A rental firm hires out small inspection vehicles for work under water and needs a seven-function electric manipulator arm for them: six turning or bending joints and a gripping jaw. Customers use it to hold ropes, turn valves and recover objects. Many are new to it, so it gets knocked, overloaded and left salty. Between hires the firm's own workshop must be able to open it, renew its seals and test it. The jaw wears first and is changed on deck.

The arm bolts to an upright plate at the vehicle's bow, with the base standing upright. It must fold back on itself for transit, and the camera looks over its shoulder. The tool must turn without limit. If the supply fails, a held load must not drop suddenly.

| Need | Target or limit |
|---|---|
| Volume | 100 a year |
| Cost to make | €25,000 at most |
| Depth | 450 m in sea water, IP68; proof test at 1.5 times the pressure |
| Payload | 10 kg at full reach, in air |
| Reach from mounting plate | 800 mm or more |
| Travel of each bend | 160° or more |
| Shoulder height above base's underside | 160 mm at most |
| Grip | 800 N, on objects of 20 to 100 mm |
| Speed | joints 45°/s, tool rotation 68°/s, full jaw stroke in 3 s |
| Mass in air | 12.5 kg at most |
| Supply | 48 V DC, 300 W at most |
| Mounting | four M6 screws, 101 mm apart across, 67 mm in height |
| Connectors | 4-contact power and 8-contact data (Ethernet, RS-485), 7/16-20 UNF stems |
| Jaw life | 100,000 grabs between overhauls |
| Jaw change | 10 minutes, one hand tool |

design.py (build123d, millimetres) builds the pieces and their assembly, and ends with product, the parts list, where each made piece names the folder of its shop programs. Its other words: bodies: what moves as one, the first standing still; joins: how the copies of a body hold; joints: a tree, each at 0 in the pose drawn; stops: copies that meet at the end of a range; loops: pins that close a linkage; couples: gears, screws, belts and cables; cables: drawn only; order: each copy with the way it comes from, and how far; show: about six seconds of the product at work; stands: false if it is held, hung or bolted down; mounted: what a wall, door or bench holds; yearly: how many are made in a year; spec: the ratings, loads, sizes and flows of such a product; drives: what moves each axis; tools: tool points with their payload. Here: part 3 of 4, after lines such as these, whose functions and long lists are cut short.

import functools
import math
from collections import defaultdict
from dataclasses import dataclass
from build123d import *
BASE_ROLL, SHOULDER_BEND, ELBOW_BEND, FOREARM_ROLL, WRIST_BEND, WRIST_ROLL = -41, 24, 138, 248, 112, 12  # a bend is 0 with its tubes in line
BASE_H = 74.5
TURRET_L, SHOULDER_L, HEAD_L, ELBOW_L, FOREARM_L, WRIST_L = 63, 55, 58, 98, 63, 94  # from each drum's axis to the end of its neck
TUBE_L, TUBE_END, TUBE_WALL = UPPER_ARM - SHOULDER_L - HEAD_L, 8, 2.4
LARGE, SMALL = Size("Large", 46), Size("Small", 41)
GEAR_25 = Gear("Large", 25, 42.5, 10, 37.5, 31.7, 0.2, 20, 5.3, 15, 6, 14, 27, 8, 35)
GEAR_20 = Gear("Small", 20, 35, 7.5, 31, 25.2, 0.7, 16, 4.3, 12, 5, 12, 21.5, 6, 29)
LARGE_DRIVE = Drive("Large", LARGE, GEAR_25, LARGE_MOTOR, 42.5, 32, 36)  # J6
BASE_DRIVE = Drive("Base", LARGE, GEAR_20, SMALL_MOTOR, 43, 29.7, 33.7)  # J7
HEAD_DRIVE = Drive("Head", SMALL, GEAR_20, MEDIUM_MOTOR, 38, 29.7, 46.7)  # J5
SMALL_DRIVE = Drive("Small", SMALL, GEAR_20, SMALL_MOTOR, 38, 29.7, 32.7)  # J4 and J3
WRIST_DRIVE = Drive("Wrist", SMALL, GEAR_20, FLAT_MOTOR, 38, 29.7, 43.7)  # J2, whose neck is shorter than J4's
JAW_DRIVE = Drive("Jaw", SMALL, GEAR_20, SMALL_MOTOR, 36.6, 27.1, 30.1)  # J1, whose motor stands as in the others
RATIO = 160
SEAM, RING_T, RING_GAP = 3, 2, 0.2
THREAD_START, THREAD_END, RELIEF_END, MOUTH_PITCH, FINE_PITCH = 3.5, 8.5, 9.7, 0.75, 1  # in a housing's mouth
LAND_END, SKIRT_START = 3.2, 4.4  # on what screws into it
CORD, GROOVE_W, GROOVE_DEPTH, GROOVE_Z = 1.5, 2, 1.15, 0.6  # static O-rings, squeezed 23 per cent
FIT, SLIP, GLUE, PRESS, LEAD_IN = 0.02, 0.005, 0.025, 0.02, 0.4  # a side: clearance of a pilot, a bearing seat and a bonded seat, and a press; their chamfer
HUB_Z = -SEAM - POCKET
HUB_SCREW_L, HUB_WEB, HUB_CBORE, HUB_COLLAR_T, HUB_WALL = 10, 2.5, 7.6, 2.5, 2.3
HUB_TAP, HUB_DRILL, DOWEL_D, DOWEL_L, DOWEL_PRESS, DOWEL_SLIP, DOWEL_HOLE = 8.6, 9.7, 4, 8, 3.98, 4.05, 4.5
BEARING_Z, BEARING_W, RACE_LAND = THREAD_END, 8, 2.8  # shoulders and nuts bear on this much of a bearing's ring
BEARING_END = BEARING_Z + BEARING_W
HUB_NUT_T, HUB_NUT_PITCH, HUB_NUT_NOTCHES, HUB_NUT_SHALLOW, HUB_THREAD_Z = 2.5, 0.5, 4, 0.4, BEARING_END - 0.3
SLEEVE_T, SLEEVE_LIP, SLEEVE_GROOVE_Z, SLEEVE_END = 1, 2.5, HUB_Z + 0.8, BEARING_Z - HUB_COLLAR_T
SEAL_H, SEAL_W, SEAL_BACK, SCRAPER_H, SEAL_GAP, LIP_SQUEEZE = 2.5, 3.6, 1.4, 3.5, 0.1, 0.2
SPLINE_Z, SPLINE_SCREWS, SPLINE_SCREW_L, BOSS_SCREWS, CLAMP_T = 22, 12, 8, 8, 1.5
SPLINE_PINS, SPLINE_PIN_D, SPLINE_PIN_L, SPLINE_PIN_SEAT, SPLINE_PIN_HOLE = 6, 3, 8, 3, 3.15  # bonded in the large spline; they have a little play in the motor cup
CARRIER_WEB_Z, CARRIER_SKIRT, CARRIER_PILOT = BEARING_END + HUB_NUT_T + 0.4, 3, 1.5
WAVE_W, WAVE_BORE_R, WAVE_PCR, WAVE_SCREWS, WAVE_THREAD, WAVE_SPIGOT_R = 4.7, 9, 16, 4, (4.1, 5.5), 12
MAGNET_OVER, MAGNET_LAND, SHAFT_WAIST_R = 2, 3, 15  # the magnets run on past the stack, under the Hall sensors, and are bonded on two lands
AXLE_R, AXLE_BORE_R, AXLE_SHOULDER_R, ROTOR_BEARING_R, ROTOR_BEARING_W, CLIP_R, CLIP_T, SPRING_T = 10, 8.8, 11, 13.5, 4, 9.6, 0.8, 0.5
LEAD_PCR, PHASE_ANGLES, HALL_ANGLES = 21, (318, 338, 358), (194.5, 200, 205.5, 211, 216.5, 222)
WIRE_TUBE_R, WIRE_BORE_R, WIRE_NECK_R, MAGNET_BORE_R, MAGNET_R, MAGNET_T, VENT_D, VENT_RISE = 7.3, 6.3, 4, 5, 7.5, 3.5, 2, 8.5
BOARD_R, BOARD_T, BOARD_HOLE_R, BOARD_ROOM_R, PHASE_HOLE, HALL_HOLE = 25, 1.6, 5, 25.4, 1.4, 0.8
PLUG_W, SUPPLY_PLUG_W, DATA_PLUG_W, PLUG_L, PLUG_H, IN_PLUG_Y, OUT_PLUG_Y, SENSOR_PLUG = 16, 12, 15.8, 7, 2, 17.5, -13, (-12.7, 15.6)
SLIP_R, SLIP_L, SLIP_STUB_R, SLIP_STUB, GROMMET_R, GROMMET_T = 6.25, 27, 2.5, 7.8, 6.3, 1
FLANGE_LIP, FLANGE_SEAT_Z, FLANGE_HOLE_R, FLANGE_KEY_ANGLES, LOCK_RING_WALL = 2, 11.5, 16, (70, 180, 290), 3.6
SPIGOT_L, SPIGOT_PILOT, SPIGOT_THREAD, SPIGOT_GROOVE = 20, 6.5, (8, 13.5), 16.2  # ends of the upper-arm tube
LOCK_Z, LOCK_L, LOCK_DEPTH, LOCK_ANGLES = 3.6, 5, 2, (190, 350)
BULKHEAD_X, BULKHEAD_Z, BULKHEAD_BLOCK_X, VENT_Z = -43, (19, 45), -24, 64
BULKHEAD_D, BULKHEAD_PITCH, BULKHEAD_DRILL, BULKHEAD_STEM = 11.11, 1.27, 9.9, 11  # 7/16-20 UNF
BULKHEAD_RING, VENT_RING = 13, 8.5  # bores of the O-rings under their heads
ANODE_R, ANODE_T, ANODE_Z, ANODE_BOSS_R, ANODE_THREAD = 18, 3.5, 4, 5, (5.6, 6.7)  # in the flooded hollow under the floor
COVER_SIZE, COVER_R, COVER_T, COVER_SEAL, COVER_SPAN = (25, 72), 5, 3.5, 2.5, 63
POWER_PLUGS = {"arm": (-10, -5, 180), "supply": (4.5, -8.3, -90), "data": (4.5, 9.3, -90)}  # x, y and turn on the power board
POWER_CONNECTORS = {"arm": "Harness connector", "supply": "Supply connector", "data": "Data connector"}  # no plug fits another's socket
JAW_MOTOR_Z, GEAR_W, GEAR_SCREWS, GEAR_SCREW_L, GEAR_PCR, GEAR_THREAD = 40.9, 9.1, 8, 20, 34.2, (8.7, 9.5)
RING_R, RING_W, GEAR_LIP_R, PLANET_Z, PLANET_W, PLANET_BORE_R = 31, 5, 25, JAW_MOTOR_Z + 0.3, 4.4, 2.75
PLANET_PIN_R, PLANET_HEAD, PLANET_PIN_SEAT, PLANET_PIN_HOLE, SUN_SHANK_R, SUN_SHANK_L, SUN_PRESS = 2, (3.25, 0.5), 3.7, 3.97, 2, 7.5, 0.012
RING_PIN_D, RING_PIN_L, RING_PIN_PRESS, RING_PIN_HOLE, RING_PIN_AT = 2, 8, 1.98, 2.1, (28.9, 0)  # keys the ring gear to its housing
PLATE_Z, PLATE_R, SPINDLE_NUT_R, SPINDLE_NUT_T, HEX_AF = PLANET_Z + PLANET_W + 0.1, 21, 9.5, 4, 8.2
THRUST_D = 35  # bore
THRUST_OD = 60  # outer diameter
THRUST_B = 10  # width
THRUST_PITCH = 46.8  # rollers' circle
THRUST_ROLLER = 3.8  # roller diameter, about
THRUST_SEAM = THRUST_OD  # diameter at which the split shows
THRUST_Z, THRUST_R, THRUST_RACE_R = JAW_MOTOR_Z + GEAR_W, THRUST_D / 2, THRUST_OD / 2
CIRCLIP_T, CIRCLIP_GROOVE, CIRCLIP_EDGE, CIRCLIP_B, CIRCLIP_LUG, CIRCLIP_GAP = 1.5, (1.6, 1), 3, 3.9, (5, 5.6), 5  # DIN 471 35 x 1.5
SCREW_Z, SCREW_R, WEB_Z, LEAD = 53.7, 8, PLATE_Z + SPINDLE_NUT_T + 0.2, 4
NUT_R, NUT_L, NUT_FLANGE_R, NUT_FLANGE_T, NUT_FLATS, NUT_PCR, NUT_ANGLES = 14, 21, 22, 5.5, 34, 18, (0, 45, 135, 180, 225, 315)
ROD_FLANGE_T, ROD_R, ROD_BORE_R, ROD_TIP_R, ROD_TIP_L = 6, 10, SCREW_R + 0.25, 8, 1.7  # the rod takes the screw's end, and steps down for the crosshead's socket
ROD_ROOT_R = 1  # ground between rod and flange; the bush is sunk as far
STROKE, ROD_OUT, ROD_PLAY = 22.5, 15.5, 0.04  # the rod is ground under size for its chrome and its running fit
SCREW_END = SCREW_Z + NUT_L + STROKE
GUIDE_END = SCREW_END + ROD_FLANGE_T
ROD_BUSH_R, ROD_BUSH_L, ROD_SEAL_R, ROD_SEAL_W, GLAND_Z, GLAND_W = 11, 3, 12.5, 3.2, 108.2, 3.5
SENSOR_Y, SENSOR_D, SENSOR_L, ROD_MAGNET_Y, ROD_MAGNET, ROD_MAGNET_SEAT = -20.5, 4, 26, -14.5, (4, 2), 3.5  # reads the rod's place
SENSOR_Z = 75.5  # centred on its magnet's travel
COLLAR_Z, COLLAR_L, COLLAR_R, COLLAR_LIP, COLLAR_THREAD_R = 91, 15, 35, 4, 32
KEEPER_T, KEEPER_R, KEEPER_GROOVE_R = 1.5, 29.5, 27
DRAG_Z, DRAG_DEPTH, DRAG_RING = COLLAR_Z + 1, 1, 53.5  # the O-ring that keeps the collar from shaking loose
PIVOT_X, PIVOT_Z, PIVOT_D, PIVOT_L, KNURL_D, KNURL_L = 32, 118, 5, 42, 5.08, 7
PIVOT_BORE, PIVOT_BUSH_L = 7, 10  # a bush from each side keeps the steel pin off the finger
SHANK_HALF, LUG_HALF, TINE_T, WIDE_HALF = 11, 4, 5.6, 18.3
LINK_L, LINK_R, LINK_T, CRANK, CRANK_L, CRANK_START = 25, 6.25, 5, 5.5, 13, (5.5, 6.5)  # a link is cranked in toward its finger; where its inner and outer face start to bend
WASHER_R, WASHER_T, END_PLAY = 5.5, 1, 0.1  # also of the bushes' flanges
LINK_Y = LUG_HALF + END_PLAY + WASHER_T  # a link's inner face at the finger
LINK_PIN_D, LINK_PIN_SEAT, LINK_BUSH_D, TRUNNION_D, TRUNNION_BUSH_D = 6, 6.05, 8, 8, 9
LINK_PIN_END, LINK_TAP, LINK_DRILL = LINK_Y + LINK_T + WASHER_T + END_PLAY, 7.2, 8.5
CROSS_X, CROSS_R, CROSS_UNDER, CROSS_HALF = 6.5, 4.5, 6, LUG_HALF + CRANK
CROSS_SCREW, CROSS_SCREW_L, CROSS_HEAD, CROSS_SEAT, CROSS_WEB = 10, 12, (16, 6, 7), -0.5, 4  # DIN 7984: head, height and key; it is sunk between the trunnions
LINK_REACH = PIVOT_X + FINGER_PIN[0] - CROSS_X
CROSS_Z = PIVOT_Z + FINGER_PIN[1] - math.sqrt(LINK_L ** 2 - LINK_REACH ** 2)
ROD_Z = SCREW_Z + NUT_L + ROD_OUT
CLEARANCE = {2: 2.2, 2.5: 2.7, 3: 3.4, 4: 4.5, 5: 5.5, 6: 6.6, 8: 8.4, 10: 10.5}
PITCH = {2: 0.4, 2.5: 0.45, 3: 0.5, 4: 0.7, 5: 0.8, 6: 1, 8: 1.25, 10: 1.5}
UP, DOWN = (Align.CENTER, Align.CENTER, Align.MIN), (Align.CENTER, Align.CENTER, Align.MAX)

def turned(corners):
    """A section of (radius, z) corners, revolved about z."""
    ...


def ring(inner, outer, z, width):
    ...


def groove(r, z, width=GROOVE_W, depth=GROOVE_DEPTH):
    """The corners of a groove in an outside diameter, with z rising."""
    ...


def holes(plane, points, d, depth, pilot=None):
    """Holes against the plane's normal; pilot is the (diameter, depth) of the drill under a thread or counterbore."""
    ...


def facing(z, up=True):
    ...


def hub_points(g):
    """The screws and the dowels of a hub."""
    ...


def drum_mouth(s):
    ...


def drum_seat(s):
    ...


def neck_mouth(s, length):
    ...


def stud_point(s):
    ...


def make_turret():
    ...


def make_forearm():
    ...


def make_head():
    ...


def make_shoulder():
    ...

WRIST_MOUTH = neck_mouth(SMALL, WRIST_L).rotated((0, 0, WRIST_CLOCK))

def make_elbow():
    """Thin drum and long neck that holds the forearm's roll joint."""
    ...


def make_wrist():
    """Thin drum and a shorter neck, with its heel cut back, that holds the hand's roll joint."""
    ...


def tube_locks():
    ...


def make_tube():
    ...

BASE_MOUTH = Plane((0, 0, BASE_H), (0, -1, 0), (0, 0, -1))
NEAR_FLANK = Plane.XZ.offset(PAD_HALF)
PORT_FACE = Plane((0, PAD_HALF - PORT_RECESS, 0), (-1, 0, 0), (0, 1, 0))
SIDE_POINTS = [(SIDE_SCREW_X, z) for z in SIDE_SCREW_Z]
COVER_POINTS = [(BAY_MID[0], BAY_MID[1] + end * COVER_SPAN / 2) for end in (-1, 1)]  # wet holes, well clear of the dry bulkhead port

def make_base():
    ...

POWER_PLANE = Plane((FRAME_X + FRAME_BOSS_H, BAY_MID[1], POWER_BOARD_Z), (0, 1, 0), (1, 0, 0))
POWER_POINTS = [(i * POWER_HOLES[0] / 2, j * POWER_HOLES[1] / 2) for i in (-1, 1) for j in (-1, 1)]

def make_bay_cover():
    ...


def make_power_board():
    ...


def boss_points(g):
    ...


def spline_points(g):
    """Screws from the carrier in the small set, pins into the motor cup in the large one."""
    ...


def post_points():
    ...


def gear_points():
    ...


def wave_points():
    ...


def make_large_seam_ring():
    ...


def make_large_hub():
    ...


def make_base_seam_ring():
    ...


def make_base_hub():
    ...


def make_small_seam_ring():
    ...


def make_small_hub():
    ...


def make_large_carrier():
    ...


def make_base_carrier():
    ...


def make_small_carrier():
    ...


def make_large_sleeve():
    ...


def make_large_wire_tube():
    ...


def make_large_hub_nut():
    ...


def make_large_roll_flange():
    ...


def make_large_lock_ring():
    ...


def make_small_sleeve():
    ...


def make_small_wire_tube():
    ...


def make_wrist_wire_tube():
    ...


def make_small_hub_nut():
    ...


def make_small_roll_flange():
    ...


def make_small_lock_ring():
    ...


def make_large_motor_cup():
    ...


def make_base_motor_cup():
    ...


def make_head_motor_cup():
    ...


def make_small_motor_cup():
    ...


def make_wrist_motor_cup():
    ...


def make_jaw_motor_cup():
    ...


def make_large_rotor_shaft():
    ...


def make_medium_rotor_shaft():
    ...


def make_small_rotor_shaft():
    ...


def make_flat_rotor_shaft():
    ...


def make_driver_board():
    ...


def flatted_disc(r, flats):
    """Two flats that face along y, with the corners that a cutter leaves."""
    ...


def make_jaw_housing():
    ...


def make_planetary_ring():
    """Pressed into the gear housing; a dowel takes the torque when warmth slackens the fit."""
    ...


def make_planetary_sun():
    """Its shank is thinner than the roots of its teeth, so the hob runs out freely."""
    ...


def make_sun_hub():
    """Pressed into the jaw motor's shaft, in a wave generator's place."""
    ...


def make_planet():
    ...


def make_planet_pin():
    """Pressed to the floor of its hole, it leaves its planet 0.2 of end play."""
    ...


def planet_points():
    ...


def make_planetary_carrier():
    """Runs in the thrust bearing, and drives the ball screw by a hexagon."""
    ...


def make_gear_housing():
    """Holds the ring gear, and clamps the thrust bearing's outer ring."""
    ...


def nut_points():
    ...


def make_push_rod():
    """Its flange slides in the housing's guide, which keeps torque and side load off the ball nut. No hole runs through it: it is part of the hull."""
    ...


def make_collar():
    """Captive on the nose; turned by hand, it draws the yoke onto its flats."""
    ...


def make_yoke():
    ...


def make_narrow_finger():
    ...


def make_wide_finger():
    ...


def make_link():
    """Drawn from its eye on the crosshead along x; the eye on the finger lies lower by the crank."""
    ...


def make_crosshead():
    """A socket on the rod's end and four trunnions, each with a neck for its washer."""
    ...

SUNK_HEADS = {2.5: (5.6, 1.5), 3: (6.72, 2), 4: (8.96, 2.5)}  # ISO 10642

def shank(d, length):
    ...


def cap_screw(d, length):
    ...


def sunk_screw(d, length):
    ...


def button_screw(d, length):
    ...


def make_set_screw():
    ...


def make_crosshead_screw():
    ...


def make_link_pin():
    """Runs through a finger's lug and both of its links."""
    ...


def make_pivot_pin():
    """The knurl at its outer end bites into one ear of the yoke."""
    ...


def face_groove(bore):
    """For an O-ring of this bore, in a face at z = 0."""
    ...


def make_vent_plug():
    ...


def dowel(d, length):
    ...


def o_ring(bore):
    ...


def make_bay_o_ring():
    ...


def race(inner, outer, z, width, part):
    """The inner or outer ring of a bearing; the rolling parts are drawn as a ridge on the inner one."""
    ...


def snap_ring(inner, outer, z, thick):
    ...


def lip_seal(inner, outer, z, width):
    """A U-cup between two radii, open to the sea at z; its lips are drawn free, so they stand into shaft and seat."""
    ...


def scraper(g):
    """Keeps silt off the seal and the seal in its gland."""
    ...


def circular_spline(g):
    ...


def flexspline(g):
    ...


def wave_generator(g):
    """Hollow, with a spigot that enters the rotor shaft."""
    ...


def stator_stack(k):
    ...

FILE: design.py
def stator_windings(k):
    m, top = k.motor, k.stack_end
    inner, outer, out = m.air_r + 1.3, m.r - m.rim, top + 3
    with BuildPart() as part:
        add(turned([(inner, k.stack_z - m.turns, 1), (outer, k.stack_z - m.turns, 1), (outer, k.stack_z), (inner, k.stack_z)]))
        add(turned([(inner, top), (outer, top), (outer, top + m.turns, 1), (inner, top + m.turns, 0.5)]))
        for angles, d in ((PHASE_ANGLES, PHASE_HOLE - 0.2), (HALL_ANGLES, HALL_HOLE - 0.2)):  # phase, thermistor and Hall leads, soldered into the driver board
            with Locations(*[Rot(0, 0, a) * Pos(LEAD_PCR, 0, out) for a in angles]):
                Cylinder(d / 2, k.board_z + BOARD_T + 0.3 - out, align=UP)
                Box(inner + 1 - LEAD_PCR, 0.7 * d, 0.7, align=(Align.MIN, Align.CENTER, Align.MIN))
    return part.part


def rotor_ring(k):
    m, start = k.motor, k.stack_z - MAGNET_OVER
    with BuildPart() as part:
        add(ring(m.bore_r, m.air_r - 0.6, start, m.stack + 2 * MAGNET_OVER))
        with Locations((0, 0, start)), PolarLocations(m.air_r - 0.6, 20):
            Box(3, 0.5, m.stack + 2 * MAGNET_OVER, align=UP, mode=Mode.SUBTRACT)
    return part.part


def make_slip_ring_stator():
    """The capsule, which is bonded in the wire tube."""
    return turned([(0, -SLIP_L), (SLIP_R, -SLIP_L, 0.5), (SLIP_R, 0, 0.3), (SLIP_STUB_R + 0.03, 0), (SLIP_STUB_R + 0.03, 2 - SLIP_L), (0, 2 - SLIP_L)])


def make_slip_ring_rotor():
    return turned([(0, 2.1 - SLIP_L), (SLIP_STUB_R, 2.1 - SLIP_L), (SLIP_STUB_R, SLIP_STUB, 0.4), (0, SLIP_STUB)])


def make_slip_ring_grommet():
    """Sits in the driver board, and holds the slip ring's rotor without straining its bearings."""
    bore = SLIP_STUB_R - 0.1
    return turned([(bore, -GROMMET_T, 0.4), (GROMMET_R, -GROMMET_T, 0.4), *groove(GROMMET_R, 0, BOARD_T, GROMMET_R - BOARD_HOLE_R), (GROMMET_R, BOARD_T + GROMMET_T, 0.4), (bore, BOARD_T + GROMMET_T)])


def make_anode():
    bore, head = CLEARANCE[4] / 2, SUNK_HEADS[4][0] / 2
    return turned([(head, -ANODE_T), (ANODE_R, -ANODE_T, 1), (ANODE_R, 0), (bore, 0), (bore, head - bore - ANODE_T)])


def connector(width):
    """A latching socket with its keyed plug; the wires leave toward +y."""
    with BuildPart() as part:
        Box(width, PLUG_L - 2, PLUG_H, align=UP)
        with Locations((0, PLUG_L / 2 - 1, 0.2)):
            Box(width - 3, 2, PLUG_H - 0.2, align=UP)
    return part.part


def make_thrust_outer_ring():
    p, h, c = THRUST_PITCH / 2, THRUST_ROLLER * 0.707, THRUST_B / 2
    with BuildPart() as ring:
        with BuildSketch(Plane.XZ):
            with BuildLine():  # the V is the rollers' track
                Polyline((p + 0.25, 0), (THRUST_OD / 2, 0), (THRUST_OD / 2, THRUST_B), (p + 0.25, THRUST_B), (p + 0.25, c + h), (p + 0.25 + h, c), (p + 0.25, c - h), close=True)
            make_face()
        revolve(axis=Axis.Z)
        chamfer(ring.edges().filter_by(GeomType.CIRCLE).group_by(SortBy.RADIUS)[-1], THRUST_B * 0.05)
        with BuildSketch(Plane.XZ):  # the seam, if this is the split ring
            with Locations((THRUST_SEAM / 2, c)):
                Rectangle(0.8, THRUST_B * 0.04)
        revolve(axis=Axis.Z, mode=Mode.SUBTRACT)
    return ring.part


def make_thrust_inner_ring():
    p, h, c = THRUST_PITCH / 2, THRUST_ROLLER * 0.707, THRUST_B / 2
    with BuildPart() as ring:
        with BuildSketch(Plane.XZ):
            with BuildLine():  # the row of crossed rollers is drawn as one ridge on this ring
                Polyline((THRUST_D / 2, 0), (p - 0.25, 0), (p - 0.25, c - h), (p, c - h), (p + h, c), (p, c + h), (p - 0.25, c + h), (p - 0.25, THRUST_B), (THRUST_D / 2, THRUST_B), close=True)
            make_face()
        revolve(axis=Axis.Z)
        chamfer(ring.edges().filter_by(GeomType.CIRCLE).group_by(SortBy.RADIUS)[0], THRUST_B * 0.05)
        with BuildSketch(Plane.XZ):  # the seam, if this is the split ring
            with Locations((THRUST_SEAM / 2, c)):
                Rectangle(0.8, THRUST_B * 0.04)
        revolve(axis=Axis.Z, mode=Mode.SUBTRACT)
    return ring.part


def make_thrust_clip():
    inner, (wide, high) = THRUST_R + 0.007 - CIRCLIP_GROOVE[1], CIRCLIP_LUG
    across = (CIRCLIP_GAP + wide) / 2
    with BuildPart() as clip:
        with BuildSketch(Plane.XY.offset(THRUST_Z + THRUST_B)):
            with Locations((0, 0.2 * CIRCLIP_B)):
                Circle(inner + 0.8 * CIRCLIP_B)
            with Locations((-across, -0.6 * inner), (across, -0.6 * inner)):
                Rectangle(wide, inner + high, align=(Align.CENTER, Align.MAX))
            Circle(inner + high, mode=Mode.INTERSECT)
            Circle(inner, mode=Mode.SUBTRACT)
            Rectangle(CIRCLIP_GAP, inner + 2 * high, align=(Align.CENTER, Align.MAX), mode=Mode.SUBTRACT)
            with Locations((-across, -inner - high / 2), (across, -inner - high / 2)):
                Circle(1.25, mode=Mode.SUBTRACT)  # for the pliers
        extrude(amount=CIRCLIP_T)
    return clip.part


def make_ball_screw():
    """Its end has a hexagon for the torque and an M8 x 1 thread for the pull."""
    with BuildPart() as screw:
        add(turned([(0, PLATE_Z + 0.2), (4, PLATE_Z + 0.2, 0.5), (4, SCREW_Z), (SCREW_R, SCREW_Z), (SCREW_R, SCREW_END, 0.8), (0, SCREW_END)]))
        with BuildSketch(facing(SCREW_Z)):
            RegularPolygon(HEX_AF / 2, 6, major_radius=False)
        extrude(amount=WEB_Z + 0.5 - SCREW_Z)
    return screw.part


def make_spindle_nut():
    with BuildPart() as nut:
        with BuildSketch():
            RegularPolygon(6.5, 6, major_radius=False)
        extrude(amount=SPINDLE_NUT_T)
        add(turned([(4, 0), (7.6, 0, 1), (7.6, SPINDLE_NUT_T, 1), (4, SPINDLE_NUT_T)]), mode=Mode.INTERSECT)
    return nut.part


def make_ball_nut():
    with BuildPart() as nut:
        extrude(flatted_disc(NUT_FLANGE_R, NUT_FLATS), amount=NUT_FLANGE_T, dir=(0, 0, -1))
        add(turned([(0, -NUT_L), (NUT_R, -NUT_L, 0.5), (NUT_R, 0), (0, 0)]))
        Cylinder(SCREW_R, NUT_L, align=DOWN, mode=Mode.SUBTRACT)
        add(holes(facing(0), nut_points(), 4.5, NUT_FLANGE_T), mode=Mode.SUBTRACT)
    return nut.part


def make_bulkhead_body():
    with BuildPart() as body:
        add(turned([*shank(BULKHEAD_D, BULKHEAD_STEM), (BULKHEAD_D / 2, 0), (7.8, 0), *[corner for z in (8.5, 10.5, 12.5, 14.5) for corner in groove(7.8, z, 0.9, 0.6)], (7.8, 17, 0.6), (0, 17)]))
        with BuildSketch():
            RegularPolygon(9.5, 6, major_radius=False)
        extrude(amount=6)
        add(face_groove(BULKHEAD_RING), mode=Mode.SUBTRACT)
    return body.part


def bulkhead_insert(pins):
    with BuildPart() as insert:
        add(turned([(0, 17), (6.8, 17), (6.8, 21, 0.6), (0, 21)]))
        with Locations((0, 0, 21)), PolarLocations(4.6, pins, 22.5):
            Cylinder(1.4, 6, align=UP)
    return insert.part


def bulkhead_pins(pins):
    with BuildPart() as part:
        with Locations((0, 0, 27)), PolarLocations(4.6, pins, 22.5):
            Cylinder(0.8, 6, align=UP)
    return part.part


def link_bush(pin_d, seat_d):
    """Its flange is the washer on a link's inner face."""
    bore, seat = pin_d / 2 + 0.025, seat_d / 2 + 0.02
    return turned([(bore, -WASHER_T), (WASHER_R, -WASHER_T), (WASHER_R, 0), (seat, 0), (seat, LINK_T, 0.2), (bore, LINK_T)])


def make_pivot_bush():
    """Pressed in flush with the finger's side."""
    bore, seat = PIVOT_D / 2 + 0.025, PIVOT_BORE / 2 + 0.02
    return turned([(bore, SHANK_HALF - PIVOT_BUSH_L), (seat, SHANK_HALF - PIVOT_BUSH_L, 0.3), (seat, SHANK_HALF), (bore, SHANK_HALF)])


# ================================================================ where everything stands
def bend(wide, angle):
    """The frame of the thin knuckle that a wide one carries."""
    return wide * Rot(0, angle, 0) * Rot(180, 0, 0)


def flange_seat(mouth):
    """The cartridge frame on a roll flange whose own mouth frame is given."""
    return mouth * Pos(0, 0, -FLANGE_LIP - SEAM) * Rot(180, 0, 0)


LINK_GAP = SEAM + FLANGE_LIP
TURRET = Rot(0, 0, BASE_ROLL) * Pos(LARGE.r, 0, BASE_H + LINK_GAP + TURRET_L)
SHOULDER = bend(TURRET, SHOULDER_BEND)
TUBE = TURRET * Rot(0, SHOULDER_BEND, 0) * Pos(-LARGE.r, 0, SHOULDER_L)
HEAD = TUBE * Pos(SMALL.r, 0, TUBE_L + HEAD_L)
ELBOW = bend(HEAD, ELBOW_BEND)
FOREARM = HEAD * Rot(0, ELBOW_BEND, 0) * Pos(-SMALL.r, 0, ELBOW_L) * Rot(0, 0, FOREARM_ROLL) * Pos(SMALL.r, 0, LINK_GAP + FOREARM_L)
WRIST = bend(FOREARM, WRIST_BEND)
HAND = FOREARM * Rot(0, WRIST_BEND, 0) * Pos(-SMALL.r, 0, WRIST_L + SEAM) * Rot(0, 0, WRIST_ROLL)
TURRET_MOUTH, FOREARM_MOUTH = TURRET * neck_mouth(LARGE, TURRET_L).location, FOREARM * neck_mouth(SMALL, FOREARM_L).location
HAND_MOUTH = HAND * Pos(0, 0, FLANGE_LIP)
JAW_MOTOR = HAND * Pos(0, 0, JAW_MOTOR_Z + JAW_DRIVE.cup_z) * Rot(180, 0, 0)

AXES = {  # drive, the body that holds the cartridge and its frame there, the body that it turns and its frame there
    "J7": (BASE_DRIVE, "base", BASE_MOUTH.location, "turret", flange_seat(TURRET_MOUTH)),
    "J6": (LARGE_DRIVE, "turret", TURRET * drum_mouth(LARGE).location, "upper arm", SHOULDER * drum_seat(LARGE).location),
    "J5": (HEAD_DRIVE, "upper arm", HEAD * drum_mouth(SMALL).location, "elbow", ELBOW * drum_seat(SMALL).location),
    "J4": (SMALL_DRIVE, "elbow", ELBOW * neck_mouth(SMALL, ELBOW_L).location, "forearm", flange_seat(FOREARM_MOUTH)),
    "J3": (SMALL_DRIVE, "forearm", FOREARM * drum_mouth(SMALL).location, "wrist", WRIST * drum_seat(SMALL).location),
    "J2": (WRIST_DRIVE, "wrist", WRIST * WRIST_MOUTH.location, "hand", flange_seat(HAND_MOUTH)),
}
ROLLS = ("J7", "J4", "J2")
PLACES, BODIES, JOINS = defaultdict(list), defaultdict(list, base=[]), []


def put(piece, body, place):
    """Enters one copy, and gives its name."""
    PLACES[piece].append(place)
    BODIES[body].append(f"{piece}-{len(PLACES[piece])}")
    return BODIES[body][-1]


def put_round(piece, body, frame, points, z, flip=False):
    return [put(piece, body, frame * Pos(x, y, z) * Rot(180 * flip, 0, 0)) for x, y in points]


def point(frame, *at):
    return [round(v, 3) for v in (frame * Pos(*at)).position]


def way(frame, *along):
    return [round(v, 6) for v in ((frame * Pos(*along)).position - frame.position).normalized()]


def step(copies, frame, travel, along=(0, 0, 1)):
    return {"put": [copies] if isinstance(copies, str) else copies, "from": way(frame, *along), "travel": travel}


def first(*copies):
    return {"put": list(copies)}


def group(name, *steps):
    return {"group": name, "steps": list(steps)}


def join(a, b, how):
    JOINS.extend([copy, b, how] for copy in ([a] if isinstance(a, str) else a))


BACK = (0, 0, -1)


def motor(axis, k, body, frame, *output_steps):
    """Stator, rotor, bearings and driver board on their cup, which go on and come off as one: the copies, and the steps that build it."""
    rotor, n = f"{axis} rotor", k.motor.name
    cup, stack, windings = (put(piece, body, frame) for piece in (f"{k.name} motor cup", f"{n} stator stack", f"{n} stator windings"))
    shaft, magnets = (put(f"{n} {piece}", rotor, frame) for piece in ("rotor shaft", "rotor magnets"))
    seats = [frame * Pos(0, 0, z) for z in (k.front_bearing_z, k.rear_bearing_z)]
    inner, outer = [put("Rotor bearing inner ring", body, p) for p in seats], [put("Rotor bearing outer ring", rotor, p) for p in seats]
    spring, clip = put("Rotor spring", body, seats[0] * Pos(0, 0, -SPRING_T)), put("Rotor clip", body, seats[0] * Pos(0, 0, -SPRING_T - CLIP_T))
    top = frame * Pos(0, 0, k.board_z + BOARD_T)
    board = put("Driver board", body, frame * Pos(0, 0, k.board_z))
    board_screws = put_round("Board screw", body, top, post_points(), 0)
    plugs = [put("Harness connector", body, top * Pos(0, y, 0)) for y in (IN_PLUG_Y, OUT_PLUG_Y)]
    grommet = [put("Slip ring grommet", body, frame * Pos(0, 0, k.board_z))] if axis in ROLLS else []
    join(stack, cup, "glue"), join(magnets, shaft, "glue"), join(outer, shaft, "press")
    join([windings, *plugs], board, "solder")  # only a connector's socket is soldered; its plug is drawn as one with it
    steps = [
        group(f"{axis} rotor", first(shaft), step(magnets, frame, 25), step([inner[1], outer[1]], frame, 8), step([inner[0], outer[0]], frame, 12, BACK)),
        group(f"{axis} board", first(board), step(plugs, frame, 5), *[step(copy, frame, 5) for copy in grommet]),
        group(f"{axis} motor", first(cup), step([stack, windings], frame, 45, BACK), step(f"@{axis} rotor", frame, 35, BACK), step(spring, frame, 8, BACK), step(clip, frame, 6, BACK), *output_steps,
              step(f"@{axis} board", frame, 12), step(board_screws, frame, 10))]
    return dict(cup=cup, stack=stack, magnets=magnets, shaft=shaft, grommet=grommet, steps=steps)


def cartridge(axis, link):
    """One joint, built up on its thin knuckle or its roll flange: its copies, and its steps.
    Its seal is changed with keys and spanners alone: the motor pulls off over the encoder ring, and bares the screws of flexspline and hub."""
    k, body, fixed, out, moving = AXES[axis]
    s, g, (screws, dowels) = k.size, k.gear, hub_points(k.gear)
    hub_, inner, hub_nut_ = (put(piece, out, moving) for piece in (f"{k.front} hub", f"{s.name} bearing inner ring", f"{s.name} hub nut"))
    sleeve, flex, tube = (put(piece, out, moving) for piece in (f"{g.name} sleeve", f"{g.name} flexspline", f"{k.core} wire tube"))
    ring_, carrier_, outer = (put(piece, body, fixed) for piece in (f"{k.front} seam ring", f"{k.front} carrier", f"{s.name} bearing outer ring"))
    seal, scraper_, spline = (put(f"{g.name} {piece}", body, fixed) for piece in ("rotary seal", "scraper", "circular spline"))
    sleeve_o = put(f"{g.name} sleeve O-ring", out, moving * Pos(0, 0, SLEEVE_GROOVE_Z + GROOVE_W / 2))
    seam_o = put(f"{s.name} seam O-ring", body, fixed * Pos(0, 0, GROOVE_Z + GROOVE_W / 2))
    hub_screws = put_round("Hub screw", out, moving, screws, HUB_Z + HUB_WEB)
    hub_pins = put_round("Dowel", out, moving, dowels, HUB_Z - DOWEL_L / 2)
    boss_screws = put_round(f"{g.name} boss screw", out, moving, boss_points(g), g.clamp_z)
    magnet = put("Encoder ring", out, moving * Pos(0, 0, k.magnet_z))
    disc = put(f"{g.name} wave generator", f"{axis} rotor", fixed)
    motor_steps = [step(disc, fixed, 8, BACK), step(put_round("Input screw", f"{axis} rotor", fixed, wave_points(), g.face_z - WAVE_W, True), fixed, 12, BACK)]
    if g is GEAR_25:
        pins = put_round("Spline pin", body, fixed, spline_points(g), k.cup_z + SPLINE_PIN_SEAT - 0.2 - SPLINE_PIN_L)
        parts = motor(axis, k, body, fixed, *motor_steps)
        parts["steps"].append(group(f"{axis} spline", first(spline), step(pins, fixed, 10)))
        join(pins, spline, "glue")
        spline_steps = [step(carrier_, fixed, 70), step(f"@{axis} spline", fixed, 70)]
    else:
        spline_screws = put_round("Small spline screw", body, fixed, spline_points(g), CARRIER_WEB_Z, True)
        parts = motor(axis, k, body, fixed, *motor_steps)
        parts["steps"].append(group(f"{axis} spline", first(carrier_), step(spline, fixed, 12), step(spline_screws, fixed, 12, BACK)))
        spline_steps = [step(f"@{axis} spline", fixed, 70)]
    join([seal, scraper_], ring_, "press"), join([sleeve, *hub_pins], hub_, "press"), join(magnet, tube, "glue")
    slip_steps = []
    if axis in ROLLS:
        slip = [put("Slip ring stator", out, moving * Pos(0, 0, k.slip_z)), put("Slip ring rotor", body, fixed * Pos(0, 0, k.slip_z))]
        join(slip[0], tube, "glue"), join(parts["grommet"], slip[1], "press")
        slip_steps = [step(slip, fixed, 70, BACK)]
    parts["steps"] += [
        group(f"{axis} seam ring", first(ring_), step(seal, fixed, 8, BACK), step(scraper_, fixed, 5, BACK), step(seam_o, fixed, 14)),
        group(f"{axis} output", first(hub_), step(hub_pins, fixed, 10, BACK), step(sleeve, fixed, 15, BACK), step([inner, outer], fixed, 15), step(hub_nut_, fixed, 6),
              step(f"@{axis} seam ring", fixed, 25, BACK), step(sleeve_o, fixed, 6, BACK)),
        group(f"{axis} wire tube", first(tube), step(magnet, fixed, 6), *slip_steps),
        group(axis, first(link), step(f"@{axis} output", fixed, 80), step(hub_screws, fixed, 90), step(flex, fixed, 90), step(f"@{axis} wire tube", fixed, 90), step(boss_screws, fixed, 90),
              *spline_steps, step(f"@{axis} motor", fixed, 70))]
    return dict(parts, disc=disc, flex=flex, fit=step(f"@{axis}", fixed, 80, BACK))


def flanged(name, s, body, mouth):
    """A roll flange with its lock ring, over which a neck is pushed last of all."""
    flange, lock = put(f"{s.name} roll flange", body, mouth), put(f"{s.name} lock ring", body, mouth)
    seal = put(f"{s.name} seam O-ring", body, mouth * Pos(0, 0, GROOVE_Z + GROOVE_W / 2))
    return [group(f"{name} lock ring", first(lock), step(seal, mouth, 14)), group(f"{name} flange", first(flange), step(f"@{name} lock ring", mouth, 16, BACK))]


def spigoted(name, s, copy, mouth):
    seal = put(f"{s.name} spigot O-ring", "upper arm", mouth * Pos(0, 0, -SPIGOT_GROOVE - GROOVE_W / 2))
    return group(name, first(copy), step(seal, mouth, 12, BACK))


# base
HERE = Location()
base, cover = put("Base", "base", HERE), put("Bay cover", "base", HERE)
bay_seal = put("Bay O-ring", "base", Pos(0, 0, COVER_T + GROOVE_DEPTH / 2))
cover_screws = put_round("Cover screw", "base", HERE, COVER_POINTS, 0, True)
side_screws = put_round("Side screw", "base", NEAR_FLANK.location, SIDE_POINTS, 0)
anode, anode_screw = put("Anode", "base", Pos(0, 0, ANODE_Z)), put("Anode screw", "base", Pos(0, 0, ANODE_Z - ANODE_T) * Rot(180, 0, 0))
POWER = POWER_PLANE.location
power_board = put("Power board", "base", POWER)
power_screws = put_round("Board screw", "base", POWER, POWER_POINTS, BOARD_T)
POWER_SOCKETS = {name: POWER * Pos(x, y, BOARD_T) * Rot(0, 0, turn) for name, (x, y, turn) in POWER_PLUGS.items()}
power_plugs = [put(POWER_CONNECTORS[name], "base", place) for name, place in POWER_SOCKETS.items()]
join(power_plugs, power_board, "solder")
FLANK = PORT_FACE.location
bulkheads = [[put(f"{kind} bulkhead {part}", "base", FLANK * Pos(-BULKHEAD_X, z, 0)) for part in ("body", "insert", "pins")] for kind, z in zip(("Power", "Data"), BULKHEAD_Z)]
vent = put("Vent plug", "base", FLANK * Pos(-BULKHEAD_X, VENT_Z, 0))
port_seals = [*put_round("Bulkhead O-ring", "base", FLANK, [(-BULKHEAD_X, z) for z in BULKHEAD_Z], GROOVE_DEPTH / 2), put("Vent O-ring", "base", FLANK * Pos(-BULKHEAD_X, VENT_Z, GROOVE_DEPTH / 2))]

# links
turret, shoulder, tube, head = put("Turret", "turret", TURRET), put("Shoulder", "upper arm", SHOULDER), put("Tube", "upper arm", TUBE), put("Head", "upper arm", HEAD)
elbow, wrist, forearm, hand = put("Elbow", "elbow", ELBOW), put("Wrist", "wrist", WRIST), put("Forearm", "forearm", FOREARM), put("Jaw housing", "hand", HAND)
studs = [put("Bonding screw", body, frame * Pos(stud_point(s)) * Rot(90, 0, 0)) for body, frame, s in (("turret", TURRET, LARGE), ("upper arm", HEAD, SMALL))]
LOCKS = [[TUBE * plane.location * Pos(0, 0, LOCK_L - s.r + s.spigot_r - LOCK_DEPTH) for plane in end] for s, end in zip((LARGE, SMALL), tube_locks())]
lock_steps = [[step(put("Set screw", "upper arm", place), place, 10) for place in end] for end in LOCKS]

# jaw drive
sun_hub, sun = put("Sun hub", "J1 rotor", HAND), put("Planetary sun", "J1 rotor", HAND)
jaw_motor = motor("J1", JAW_DRIVE, "hand", JAW_MOTOR, step("@sun", HAND, 8))
gear_housing, gear_ring = put("Gear housing", "hand", HAND), put("Planetary ring", "hand", HAND)
ring_pin = put("Ring pin", "hand", HAND * Pos(*RING_PIN_AT, JAW_MOTOR_Z + (GEAR_W - RING_PIN_L) / 2))
gear_carrier, screw = put("Planetary carrier", "ball screw", HAND), put("Ball screw", "ball screw", HAND)
spindle_nut = put("Spindle nut", "ball screw", HAND * Pos(0, 0, WEB_Z - SPINDLE_NUT_T))
planet_pins = put_round("Planet pin", "ball screw", HAND, planet_points(), 0)
PLANET_PLACES = {f"planet {n}": HAND * Pos(x, y, PLANET_Z) for n, (x, y) in enumerate(planet_points(), 1)}
planets = {body: (put("Planet", body, place), put("Planet bush", body, place)) for body, place in PLANET_PLACES.items()}
gear_screws = put_round("Gear screw", "hand", JAW_MOTOR, gear_points(), JAW_DRIVE.seat_z)
thrust = [put(f"Thrust bearing {part} ring", body, HAND * Pos(0, 0, THRUST_Z)) for part, body in (("inner", "ball screw"), ("outer", "hand"))]
thrust_clip = put("Thrust clip", "ball screw", HAND)
ROD = HAND * Pos(0, 0, ROD_Z)
nut, rod = put("Ball nut", "rod", ROD), put("Push rod", "rod", ROD)
nut_screws = put_round("Hub screw", "rod", ROD, nut_points(), -NUT_FLANGE_T, True)
rod_magnet, rod_sensor = put("Rod magnet", "rod", ROD * Pos(0, ROD_MAGNET_Y, ROD_MAGNET_SEAT - ROD_MAGNET[1])), put("Rod sensor", "hand", HAND * Pos(0, SENSOR_Y, SENSOR_Z))
rod_bush, rod_seal, collar, keeper, yoke = (put(piece, "hand", HAND) for piece in ("Rod bush", "Rod seal", "Collar", "Collar ring", "Yoke"))
drag_ring = put("Collar O-ring", "hand", HAND * Pos(0, 0, DRAG_Z + GROOVE_W / 2))
join(sun, sun_hub, "press"), join(sun_hub, jaw_motor["shaft"], "press"), join(gear_ring, gear_housing, "press"), join([thrust[0], *planet_pins], gear_carrier, "press")
join(ring_pin, gear_housing, "press"), join(rod_bush, hand, "press"), join(rod_magnet, rod, "glue"), join(rod_sensor, hand, "glue")
for planet, bush in planets.values():
    join(bush, planet, "press")

# jaw
CROSS = HAND * Pos(0, 0, CROSS_Z)
crosshead, cross_screw = put("Crosshead", "rod", CROSS), put("Crosshead screw", "rod", CROSS * Pos(0, 0, CROSS_SEAT))
SIDES = {"narrow": HAND, "wide": HAND * Rot(0, 0, 180)}
LINK_ANGLE = math.degrees(math.acos(LINK_REACH / LINK_L))
jaw_groups, finger_steps, link_steps = [], [], []
for side, frame in SIDES.items():
    pivot = frame * Pos(PIVOT_X, 0, PIVOT_Z) * Rot(90, 0, 0)
    finger_ = put(f"{side.title()} finger", f"{side} finger", pivot)
    flanks = [pivot * Rot(turn, 0, 0) for turn in (0, 180)]
    pivot_bushes = [put("Pivot bush", f"{side} finger", flank) for flank in flanks]
    washers = [put("Pivot washer", "hand", flank * Pos(0, 0, SHANK_HALF + 0.1)) for flank in flanks]
    pin = put("Pivot pin", "hand", pivot * Pos(0, 0, -PIVOT_L / 2))
    join(pin, yoke, "press"), join(pivot_bushes, finger_, "press")
    eye = frame * Pos(CROSS_X, 0, CROSS_Z) * Rot(90, 0, 0) * Rot(0, 0, LINK_ANGLE)
    finger_pin = put("Link pin", f"{side} finger", eye * Pos(LINK_L, 0, 0))
    join(finger_pin, finger_, "glue")  # retaining compound, which leaves the lug unstressed and shuts the sea out of the hole
    jaw_groups.append(group(f"{side} finger", first(finger_), *[step(bush, flank, 15) for bush, flank in zip(pivot_bushes, flanks)], step(finger_pin, eye, 35)))
    finger_steps += [step(f"@{side} finger", frame, 40, (1, 0, 0)), step(washers, frame, 20, (1, 0, 0)), step(pin, pivot, 45)]
    for turn in (0, 180):
        flat = eye * Rot(turn, 0, 0) * Pos(0, 0, LINK_Y)
        ends = {"rod": flat * Pos(0, 0, CRANK), f"{side} finger": flat * Pos(LINK_L, 0, 0)}
        link = put("Link", f"{side} links", flat)
        bushes = [put(piece, f"{side} links", end) for piece, end in zip(("Trunnion bush", "Link bush"), ends.values())]
        caps = [put("Link washer", body, end * Pos(0, 0, LINK_T + END_PLAY)) for body, end in ends.items()]
        cap_screws = [put("Link screw", body, end * Pos(0, 0, LINK_PIN_END - LINK_Y)) for body, end in ends.items()]
        join(bushes, link, "press")
        jaw_groups.append(group(link, first(link), step(bushes, flat, 8, BACK)))
        link_steps += [step(f"@{link}", flat, 25), step(caps, flat, 25), step(cap_screws, flat, 25)]

# The order of assembly. Dry screws go in with thread locker; wet threads, pilots and pins with jointing compound, so that no crevice holds sea water
# Seam rings and lock rings are turned by a flat ring spanner in two halves
# Each harness is threaded before its link goes on and gets its plugs then; it is plugged in just before its cartridge goes home
ORDER = [
    group("power board", first(power_board), step(power_plugs, POWER, 5)),
    group("bay cover", first(cover), step("@power board", POWER, 20), step(power_screws, POWER, 20)),
    *flanged("turret", LARGE, "turret", TURRET_MOUTH), *flanged("forearm", SMALL, "forearm", FOREARM_MOUTH), *flanged("hand", SMALL, "hand", HAND_MOUTH),
    spigoted("shoulder", LARGE, shoulder, SHOULDER * neck_mouth(LARGE, SHOULDER_L).location),
    spigoted("head", SMALL, head, HEAD * neck_mouth(SMALL, HEAD_L).location),
    group("sun", first(sun_hub), step(sun, HAND, 10)), *jaw_motor["steps"],
    *[group(body, first(planet), step(bush, HAND, 6)) for body, (planet, bush) in planets.items()],
    group("ring gear", first(gear_housing), step(gear_ring, HAND, 8, BACK), step(ring_pin, HAND, 12)),
    group("push rod", first(rod), step(rod_magnet, HAND, 6, BACK), step([nut, screw], HAND, 40, BACK), step(nut_screws, HAND, 40, BACK)),
    group("gear output", first(gear_carrier), step(thrust, HAND, 18), step(thrust_clip, HAND, 6)),
    group("ball screw", first("@push rod"), step("@gear output", HAND, 25, BACK), step(spindle_nut, HAND, 8, BACK)),
    group("jaw drive", first(hand), step(rod_bush, HAND, 110, BACK), step(rod_sensor, HAND, 110, BACK), step(rod_seal, HAND, 10), step("@ball screw", HAND, 125, BACK), step("@ring gear", HAND, 60, BACK),
          *[step(f"@{body}", HAND, 60, BACK) for body in planets], step(planet_pins, HAND, 60, BACK), step("@J1 motor", HAND, 60, BACK), step(gear_screws, HAND, 70, BACK),
          step(drag_ring, HAND, 30), step(collar, HAND, 42), step(keeper, HAND, 36)),
    *jaw_groups,
]
OUTPUTS = {"J7": "@turret flange", "J6": "@shoulder", "J5": elbow, "J4": "@forearm flange", "J3": wrist, "J2": "@hand flange"}
DRIVES = {axis: cartridge(axis, link) for axis, link in OUTPUTS.items()}
for drive in DRIVES.values():
    ORDER += drive["steps"]
ORDER += [
    first(base), step(port_seals, FLANK, 6), *[step(unit, FLANK, 20) for unit in bulkheads], step(vent, FLANK, 15), step(side_screws, NEAR_FLANK.location, 12),
    step(bay_seal, HERE, 10, BACK), step("@bay cover", HERE, 60, BACK), step(cover_screws, HERE, 12, BACK), step(anode, HERE, 10, BACK), step(anode_screw, HERE, 12, BACK),
    DRIVES["J7"]["fit"], step(turret, TURRET_MOUTH, 25), step(studs[0], TURRET, 60, (0, -1, 0)), DRIVES["J6"]["fit"],
    step(tube, TUBE, 30), *lock_steps[0], step("@head", TUBE, 30), *lock_steps[1], step(studs[1], HEAD, 60, (0, -1, 0)), DRIVES["J5"]["fit"],
    DRIVES["J4"]["fit"], step(forearm, FOREARM_MOUTH, 25), DRIVES["J3"]["fit"], DRIVES["J2"]["fit"], step("@jaw drive", HAND, 25),
    step(yoke, HAND, 35), step(crosshead, HAND, 10), step(cross_screw, HAND, 25), *finger_steps, *link_steps,
]


def copies(piece, shape):
    return [place * shape for place in PLACES[piece]]


if __name__ == "__main__":
    assembly = Compound(children=[
        *copies("Base", make_base()),  # Base
        *copies("Bay cover", make_bay_cover()),  # Bay cover
        *copies("Power board", make_power_board()),  # Power board
        *copies("Turret", make_turret()),  # Turret
        *copies("Shoulder", make_shoulder()),  # Shoulder
        *copies("Tube", make_tube()),  # Tube
        *copies("Head", make_head()),  # Head
        *copies("Elbow", make_elbow()),  # Elbow
        *copies("Forearm", make_forearm()),  # Forearm
        *copies("Wrist", make_wrist()),  # Wrist
        *copies("Jaw housing", make_jaw_housing()),  # Jaw housing
        *copies("Push rod", make_push_rod()),  # Push rod
        *copies("Collar", make_collar()),  # Collar
        *copies("Yoke", make_yoke()),  # Yoke
        *copies("Narrow finger", make_narrow_finger()),  # Narrow finger
        *copies("Wide finger", make_wide_finger()),  # Wide finger
        *copies("Link", make_link()),  # Link
        *copies("Crosshead", make_crosshead()),  # Crosshead
        *copies("Driver board", make_driver_board()),  # Driver board
        *copies("Large seam ring", make_large_seam_ring()),  # Large seam ring
        *copies("Base seam ring", make_base_seam_ring()),  # Base seam ring
        *copies("Small seam ring", make_small_seam_ring()),  # Small seam ring
        *copies("Large hub", make_large_hub()),  # Large hub
        *copies("Base hub", make_base_hub()),  # Base hub
        *copies("Small hub", make_small_hub()),  # Small hub
        *copies("Large carrier", make_large_carrier()),  # Large carrier
        *copies("Base carrier", make_base_carrier()),  # Base carrier
        *copies("Small carrier", make_small_carrier()),  # Small carrier

        *copies("Large sleeve", make_large_sleeve()),  # Large sleeve
        *copies("Small sleeve", make_small_sleeve()),  # Small sleeve
        *copies("Large hub nut", make_large_hub_nut()),  # Large hub nut
        *copies("Small hub nut", make_small_hub_nut()),  # Small hub nut
        *copies("Large wire tube", make_large_wire_tube()),  # Large wire tube
        *copies("Small wire tube", make_small_wire_tube()),  # Small wire tube
        *copies("Wrist wire tube", make_wrist_wire_tube()),  # Wrist wire tube
        *copies("Large roll flange", make_large_roll_flange()),  # Large roll flange
        *copies("Small roll flange", make_small_roll_flange()),  # Small roll flange
        *copies("Large lock ring", make_large_lock_ring()),  # Large lock ring
        *copies("Small lock ring", make_small_lock_ring()),  # Small lock ring
        *copies("Large motor cup", make_large_motor_cup()),  # Large motor cup
        *copies("Base motor cup", make_base_motor_cup()),  # Base motor cup
        *copies("Head motor cup", make_head_motor_cup()),  # Head motor cup
        *copies("Small motor cup", make_small_motor_cup()),  # Small motor cup
        *copies("Wrist motor cup", make_wrist_motor_cup()),  # Wrist motor cup
        *copies("Jaw motor cup", make_jaw_motor_cup()),  # Jaw motor cup
        *copies("Large rotor shaft", make_large_rotor_shaft()),  # Large rotor shaft
        *copies("Medium rotor shaft", make_medium_rotor_shaft()),  # Medium rotor shaft
        *copies("Small rotor shaft", make_small_rotor_shaft()),  # Small rotor shaft
        *copies("Flat rotor shaft", make_flat_rotor_shaft()),  # Flat rotor shaft
        *copies("Gear housing", make_gear_housing()),  # Gear housing
        *copies("Planetary ring", make_planetary_ring()),  # Planetary ring
        *copies("Planetary sun", make_planetary_sun()),  # Planetary sun
        *copies("Sun hub", make_sun_hub()),  # Sun hub
        *copies("Planet", make_planet()),  # Planet
        *copies("Planet pin", make_planet_pin()),  # Planet pin
        *copies("Planetary carrier", make_planetary_carrier()),  # Planetary carrier
        *copies("Large bearing inner ring", race(LARGE.bearing_r, LARGE.bore_r, BEARING_Z, BEARING_W, "inner")),  # Large bearing inner ring
        *copies("Large bearing outer ring", race(LARGE.bearing_r, LARGE.bore_r, BEARING_Z, BEARING_W, "outer")),  # Large bearing outer ring
        *copies("Large rotary seal", lip_seal(GEAR_25.track_r - FIT, GEAR_25.seal_r, 0, SEAL_W)),  # Large rotary seal
        *copies("Large scraper", scraper(GEAR_25)),  # Large scraper
        *copies("Large circular spline", circular_spline(GEAR_25)),  # Large circular spline
        *copies("Large flexspline", flexspline(GEAR_25)),  # Large flexspline
        *copies("Large wave generator", wave_generator(GEAR_25)),  # Large wave generator
        *copies("Large seam O-ring", o_ring(LARGE.seam_cord)),  # Large seam O-ring
        *copies("Large sleeve O-ring", o_ring(GEAR_25.sleeve_cord)),  # Large sleeve O-ring
        *copies("Large spigot O-ring", o_ring(LARGE.spigot_cord)),  # Large spigot O-ring
        *copies("Large boss screw", cap_screw(GEAR_25.boss_screw, GEAR_25.boss_screw_l)),  # Large boss screw
        *copies("Small bearing inner ring", race(SMALL.bearing_r, SMALL.bore_r, BEARING_Z, BEARING_W, "inner")),  # Small bearing inner ring
        *copies("Small bearing outer ring", race(SMALL.bearing_r, SMALL.bore_r, BEARING_Z, BEARING_W, "outer")),  # Small bearing outer ring
        *copies("Small rotary seal", lip_seal(GEAR_20.track_r - FIT, GEAR_20.seal_r, 0, SEAL_W)),  # Small rotary seal
        *copies("Small scraper", scraper(GEAR_20)),  # Small scraper
        *copies("Small circular spline", circular_spline(GEAR_20)),  # Small circular spline
        *copies("Small flexspline", flexspline(GEAR_20)),  # Small flexspline
        *copies("Small wave generator", wave_generator(GEAR_20)),  # Small wave generator
        *copies("Small seam O-ring", o_ring(SMALL.seam_cord)),  # Small seam O-ring
        *copies("Small sleeve O-ring", o_ring(GEAR_20.sleeve_cord)),  # Small sleeve O-ring
        *copies("Small spigot O-ring", o_ring(SMALL.spigot_cord)),  # Small spigot O-ring
        *copies("Small boss screw", cap_screw(GEAR_20.boss_screw, GEAR_20.boss_screw_l)),  # Small boss screw
        *copies("Small spline screw", sunk_screw(3, SPLINE_SCREW_L)),  # Small spline screw
        *copies("Spline pin", dowel(SPLINE_PIN_D, SPLINE_PIN_L)),  # Spline pin
        *copies("Large stator stack", stator_stack(LARGE_DRIVE)),  # Large stator stack
        *copies("Large stator windings", stator_windings(LARGE_DRIVE)),  # Large stator windings
        *copies("Large rotor magnets", rotor_ring(LARGE_DRIVE)),  # Large rotor magnets
        *copies("Medium stator stack", stator_stack(HEAD_DRIVE)),  # Medium stator stack
        *copies("Medium stator windings", stator_windings(HEAD_DRIVE)),  # Medium stator windings
        *copies("Medium rotor magnets", rotor_ring(HEAD_DRIVE)),  # Medium rotor magnets
        *copies("Small stator stack", stator_stack(SMALL_DRIVE)),  # Small stator stack
        *copies("Small stator windings", stator_windings(SMALL_DRIVE)),  # Small stator windings
        *copies("Small rotor magnets", rotor_ring(SMALL_DRIVE)),  # Small rotor magnets
        *copies("Flat stator stack", stator_stack(WRIST_DRIVE)),  # Flat stator stack
        *copies("Flat stator windings", stator_windings(WRIST_DRIVE)),  # Flat stator windings
        *copies("Flat rotor magnets", rotor_ring(WRIST_DRIVE)),  # Flat rotor magnets
        *copies("Rotor bearing inner ring", race(AXLE_R, ROTOR_BEARING_R, 0, ROTOR_BEARING_W, "inner")),  # Rotor bearing inner ring
        *copies("Rotor bearing outer ring", race(AXLE_R, ROTOR_BEARING_R, 0, ROTOR_BEARING_W, "outer")),  # Rotor bearing outer ring
        *copies("Rotor spring", ring(AXLE_R + 0.1, AXLE_R + 1.3, 0, SPRING_T + 0.2)),  # Rotor spring
        *copies("Rotor clip", snap_ring(CLIP_R, AXLE_R + 1.1, 0.03, CLIP_T - 0.03)),  # Rotor clip
        *copies("Input screw", sunk_screw(2.5, 8)),  # Input screw
        *copies("Dowel", dowel(DOWEL_D, DOWEL_L)),  # Dowel
        *copies("Board screw", cap_screw(2, 6)),  # Board screw
        *copies("Hub screw", cap_screw(4, HUB_SCREW_L)),  # Hub screw
        *copies("Harness connector", connector(PLUG_W)),  # Harness connector
        *copies("Supply connector", connector(SUPPLY_PLUG_W)),  # Supply connector
        *copies("Data connector", connector(DATA_PLUG_W)),  # Data connector
        *copies("Encoder ring", ring(MAGNET_BORE_R, MAGNET_R, 0, MAGNET_T)),  # Encoder ring
        *copies("Slip ring stator", make_slip_ring_stator()),  # Slip ring stator
        *copies("Slip ring rotor", make_slip_ring_rotor()),  # Slip ring rotor
        *copies("Slip ring grommet", make_slip_ring_grommet()),  # Slip ring grommet
        *copies("Anode", make_anode()),  # Anode
        *copies("Anode screw", sunk_screw(4, 8)),  # Anode screw
        *copies("Bay O-ring", make_bay_o_ring()),  # Bay O-ring
        *copies("Cover screw", sunk_screw(3, 8)),  # Cover screw
        *copies("Side screw", sunk_screw(3, 6)),  # Side screw
        *copies("Power bulkhead body", make_bulkhead_body()),  # Power bulkhead body
        *copies("Power bulkhead insert", bulkhead_insert(4)),  # Power bulkhead insert
        *copies("Power bulkhead pins", bulkhead_pins(4)),  # Power bulkhead pins
        *copies("Data bulkhead body", make_bulkhead_body()),  # Data bulkhead body
        *copies("Data bulkhead insert", bulkhead_insert(8)),  # Data bulkhead insert
        *copies("Data bulkhead pins", bulkhead_pins(8)),  # Data bulkhead pins
        *copies("Bulkhead O-ring", o_ring(BULKHEAD_RING)),  # Bulkhead O-ring
        *copies("Vent plug", make_vent_plug()),  # Vent plug
        *copies("Vent O-ring", o_ring(VENT_RING)),  # Vent O-ring
        *copies("Bonding screw", button_screw(4, 6)),  # Bonding screw
        *copies("Set screw", make_set_screw()),  # Set screw
        *copies("Planet bush", ring(PLANET_PIN_R + 0.015, PLANET_BORE_R + 0.02, 0.1, 4)),  # Planet bush
        *copies("Ring pin", dowel(RING_PIN_D, RING_PIN_L)),  # Ring pin
        *copies("Gear screw", cap_screw(2.5, GEAR_SCREW_L)),  # Gear screw
        *copies("Spindle nut", make_spindle_nut()),  # Spindle nut
        *copies("Thrust bearing inner ring", make_thrust_inner_ring()),  # Thrust bearing inner ring
        *copies("Thrust bearing outer ring", make_thrust_outer_ring()),  # Thrust bearing outer ring
        *copies("Thrust clip", make_thrust_clip()),  # Thrust clip
        *copies("Ball screw", make_ball_screw()),  # Ball screw
        *copies("Ball nut", make_ball_nut()),  # Ball nut
        *copies("Rod magnet", Cylinder(ROD_MAGNET[0] / 2, ROD_MAGNET[1], align=UP)),  # Rod magnet
        *copies("Rod sensor", dowel(SENSOR_D, SENSOR_L)),  # Rod sensor
        *copies("Rod bush", ring(ROD_R + 0.02, ROD_BUSH_R + 0.025, GUIDE_END + ROD_ROOT_R, ROD_BUSH_L)),  # Rod bush
        *copies("Rod seal", lip_seal(ROD_R - ROD_PLAY, ROD_SEAL_R, GLAND_Z + ROD_SEAL_W, -ROD_SEAL_W)),  # Rod seal
        *copies("Collar ring", snap_ring(KEEPER_GROOVE_R, KEEPER_R, COLLAR_Z + COLLAR_LIP + 0.05, KEEPER_T - 0.05)),  # Collar ring
        *copies("Collar O-ring", o_ring(DRAG_RING)),  # Collar O-ring
        *copies("Crosshead screw", make_crosshead_screw()),  # Crosshead screw
        *copies("Pivot bush", make_pivot_bush()),  # Pivot bush
        *copies("Pivot washer", ring(PIVOT_D / 2 + 0.05, 5.5, 0, 1.3)),  # Pivot washer
        *copies("Pivot pin", make_pivot_pin()),  # Pivot pin
        *copies("Link bush", link_bush(LINK_PIN_D, LINK_BUSH_D)),  # Link bush
        *copies("Trunnion bush", link_bush(TRUNNION_D, TRUNNION_BUSH_D)),  # Trunnion bush
        *copies("Link pin", make_link_pin()),  # Link pin
        *copies("Link washer", ring(LINK_PIN_D / 2 + 0.05, WASHER_R, 0, WASHER_T)),  # Link washer
        *copies("Link screw", button_screw(4, 6)),  # Link screw
    ])


# ================================================================ the product
ALLOY, BLACK, GREY = "aluminium 7075-T6", "#1d1e21 anodised aluminium", "aluminium"


def thread(male, d, start, end, pitch=FINE_PITCH, frame=HERE):
    return {"male": male, "d": d, "pitch": pitch, "from": point(frame, 0, 0, start), "to": point(frame, 0, 0, end)}


def mouth_thread(s, plane):
    return thread(False, 2 * s.thread_r, THREAD_START, THREAD_END, MOUTH_PITCH, plane.location)


def made(name, finish=BLACK, material=ALLOY, **more):
    return {name: {"folder": name.lower().replace(" ", "_"), "material": material, "finish": finish, **more}}


def bought(name, what, material=None, finish=None, grams=None, **more):
    return {name: {key: value for key, value in {"bought": what, "material": material, "finish": finish, "grams": grams, **more}.items() if value}}


def skirt_thread(s):
    return [thread(True, 2 * s.thread_r, SKIRT_START, THREAD_END, MOUTH_PITCH)]


def hub_thread(s, male):
    return [thread(male, 2 * s.bearing_r, HUB_THREAD_Z if male else BEARING_END, BEARING_END + HUB_NUT_T, HUB_NUT_PITCH)]


def spigot_thread(s, male, frame):
    return thread(male, 2 * s.spigot_thread_r, -SPIGOT_THREAD[0], -SPIGOT_THREAD[1], frame=frame)


def sized_pieces(s, static, grams):
    """What goes with a diameter of housing; static is its bearing's rating in kN."""
    n, bearing = s.name, f"crossed roller bearing {2 * s.bearing_r} x {2 * s.bore_r} x {BEARING_W}, slim, full complement, {static} kN static"
    return {**made(f"{n} lock ring", threads=skirt_thread(s)), **made(f"{n} roll flange", GREY), **made(f"{n} hub nut", GREY, threads=hub_thread(s, False)),
            **bought(f"{n} bearing inner ring", bearing, "bearing steel", "ground steel", grams[0]), **bought(f"{n} bearing outer ring", bearing, "bearing steel", "ground steel", grams[1]),
            **bought(f"{n} seam O-ring", f"ORING {s.seam_cord}x{CORD}", "rubber NBR"), **bought(f"{n} spigot O-ring", f"ORING {s.spigot_cord}x{CORD}", "rubber NBR")}


def gear_pieces(g, torques, grams):
    """What goes with a size of gear; torques are its rated, highest average and peak torque."""
    n, track = g.name, 2 * g.track_r
    gear = f"strain wave reducer, hollow high-torque cup component set {g.size}, {RATIO} to 1, " + "{} N m rated, {} average, {} peak".format(*torques)
    taps = [] if g is GEAR_25 else [thread(False, 3, SPLINE_Z, g.end_z, PITCH[3], Pos(x, y, 0)) for x, y in spline_points(g)]
    return {**made(f"{n} sleeve", "chrome", "stainless steel 316"), **made(f"{n} wire tube", GREY),
            **bought(f"{n} circular spline", gear, "cast iron", "grey steel", grams[0], threads=taps), **bought(f"{n} flexspline", gear, "alloy steel", "bright steel", grams[1]),
            **bought(f"{n} wave generator", gear, "bearing steel", "bright steel", grams[2]),
            **bought(f"{n} rotary seal", f"spring-energised rotary seal {track} x {2 * g.seal_r:g} x {SEAL_W}, filled PTFE jacket, 150 bar, for sea water", "PTFE", "dark grey plastic", 3, flexible=True),
            **bought(f"{n} scraper", f"rotary scraper ring {track} x {2 * g.scraper_r:g} x {RING_GAP + RING_T:g}, vented lip", "rubber NBR", "black rubber", 1.5),
            **bought(f"{n} sleeve O-ring", f"ORING {g.sleeve_cord}x{CORD}", "rubber NBR"), **bought(f"{n} boss screw", f"ISO4762 M{g.boss_screw}x{g.boss_screw_l}")}


def motor_pieces(m, grams):
    n, name = m.name, f"frameless torque motor {2 * m.r} x {m.stack}, bore {2 * m.bore_r:g}, {m.torque} N m, 48 V, Hall sensors, winding thermistor"
    return {**made(f"{n} rotor shaft", GREY), **bought(f"{n} stator stack", name, "laminated silicon steel", "steel", grams[0]),
            **bought(f"{n} stator windings", name, "copper, potted", "copper", grams[1]), **bought(f"{n} rotor magnets", name, "steel ring with neodymium magnets", "nickel", grams[2])}


def front_pieces(k):
    return {**made(f"{k.front} seam ring", threads=skirt_thread(k.size)), **made(f"{k.front} hub", GREY, threads=hub_thread(k.size, True)), **made(f"{k.front} carrier", GREY)}


def bulkhead_pieces(kind, pins, rating):
    name = f"wet-mate bulkhead connector with O-ring groove, 7/16-20 UNF, {pins} contacts, {rating}"
    return {**bought(f"{kind} bulkhead body", name, "brass", "brass", 34, threads=[thread(True, BULKHEAD_D, 0, -BULKHEAD_STEM, BULKHEAD_PITCH)]),
            **bought(f"{kind} bulkhead insert", name, "rubber CR", "black rubber", 2), **bought(f"{kind} bulkhead pins", name, "brass", "gold", pins / 10)}


A4, HARD = {"material": "stainless steel 316", "finish": "stainless steel"}, {"material": "stainless steel 17-4 PH H1025", "finish": "stainless steel"}
PEEK = {"material": "PEEK, fibre filled", "finish": "#e9dfc4 plastic"}
LINK_BUSH = "flanged polymer plain bush {} x {}" + f" x {LINK_T + WASHER_T}, flange {2 * WASHER_R:g} x {WASHER_T}, for use under water, 150 MPa static"
BALL_SCREW = f"ball screw and nut {2 * SCREW_R} x {LEAD}, 3 mm balls, short four-turn nut without wipers, flange and ends machined to drawing, 7.8 kN dynamic, 15.3 kN static"
THRUST, ROTOR_BEARING = f"crossed roller bearing {THRUST_D} x {THRUST_OD} x {THRUST_B}, split outer ring, 9.12 kN", "ball bearing 6704, 20 x 27 x 4"
SLIP_RING = f"capsule slip ring {2 * SLIP_R} x {SLIP_L} with flying leads, 18 circuits of 2 A, 240 V"
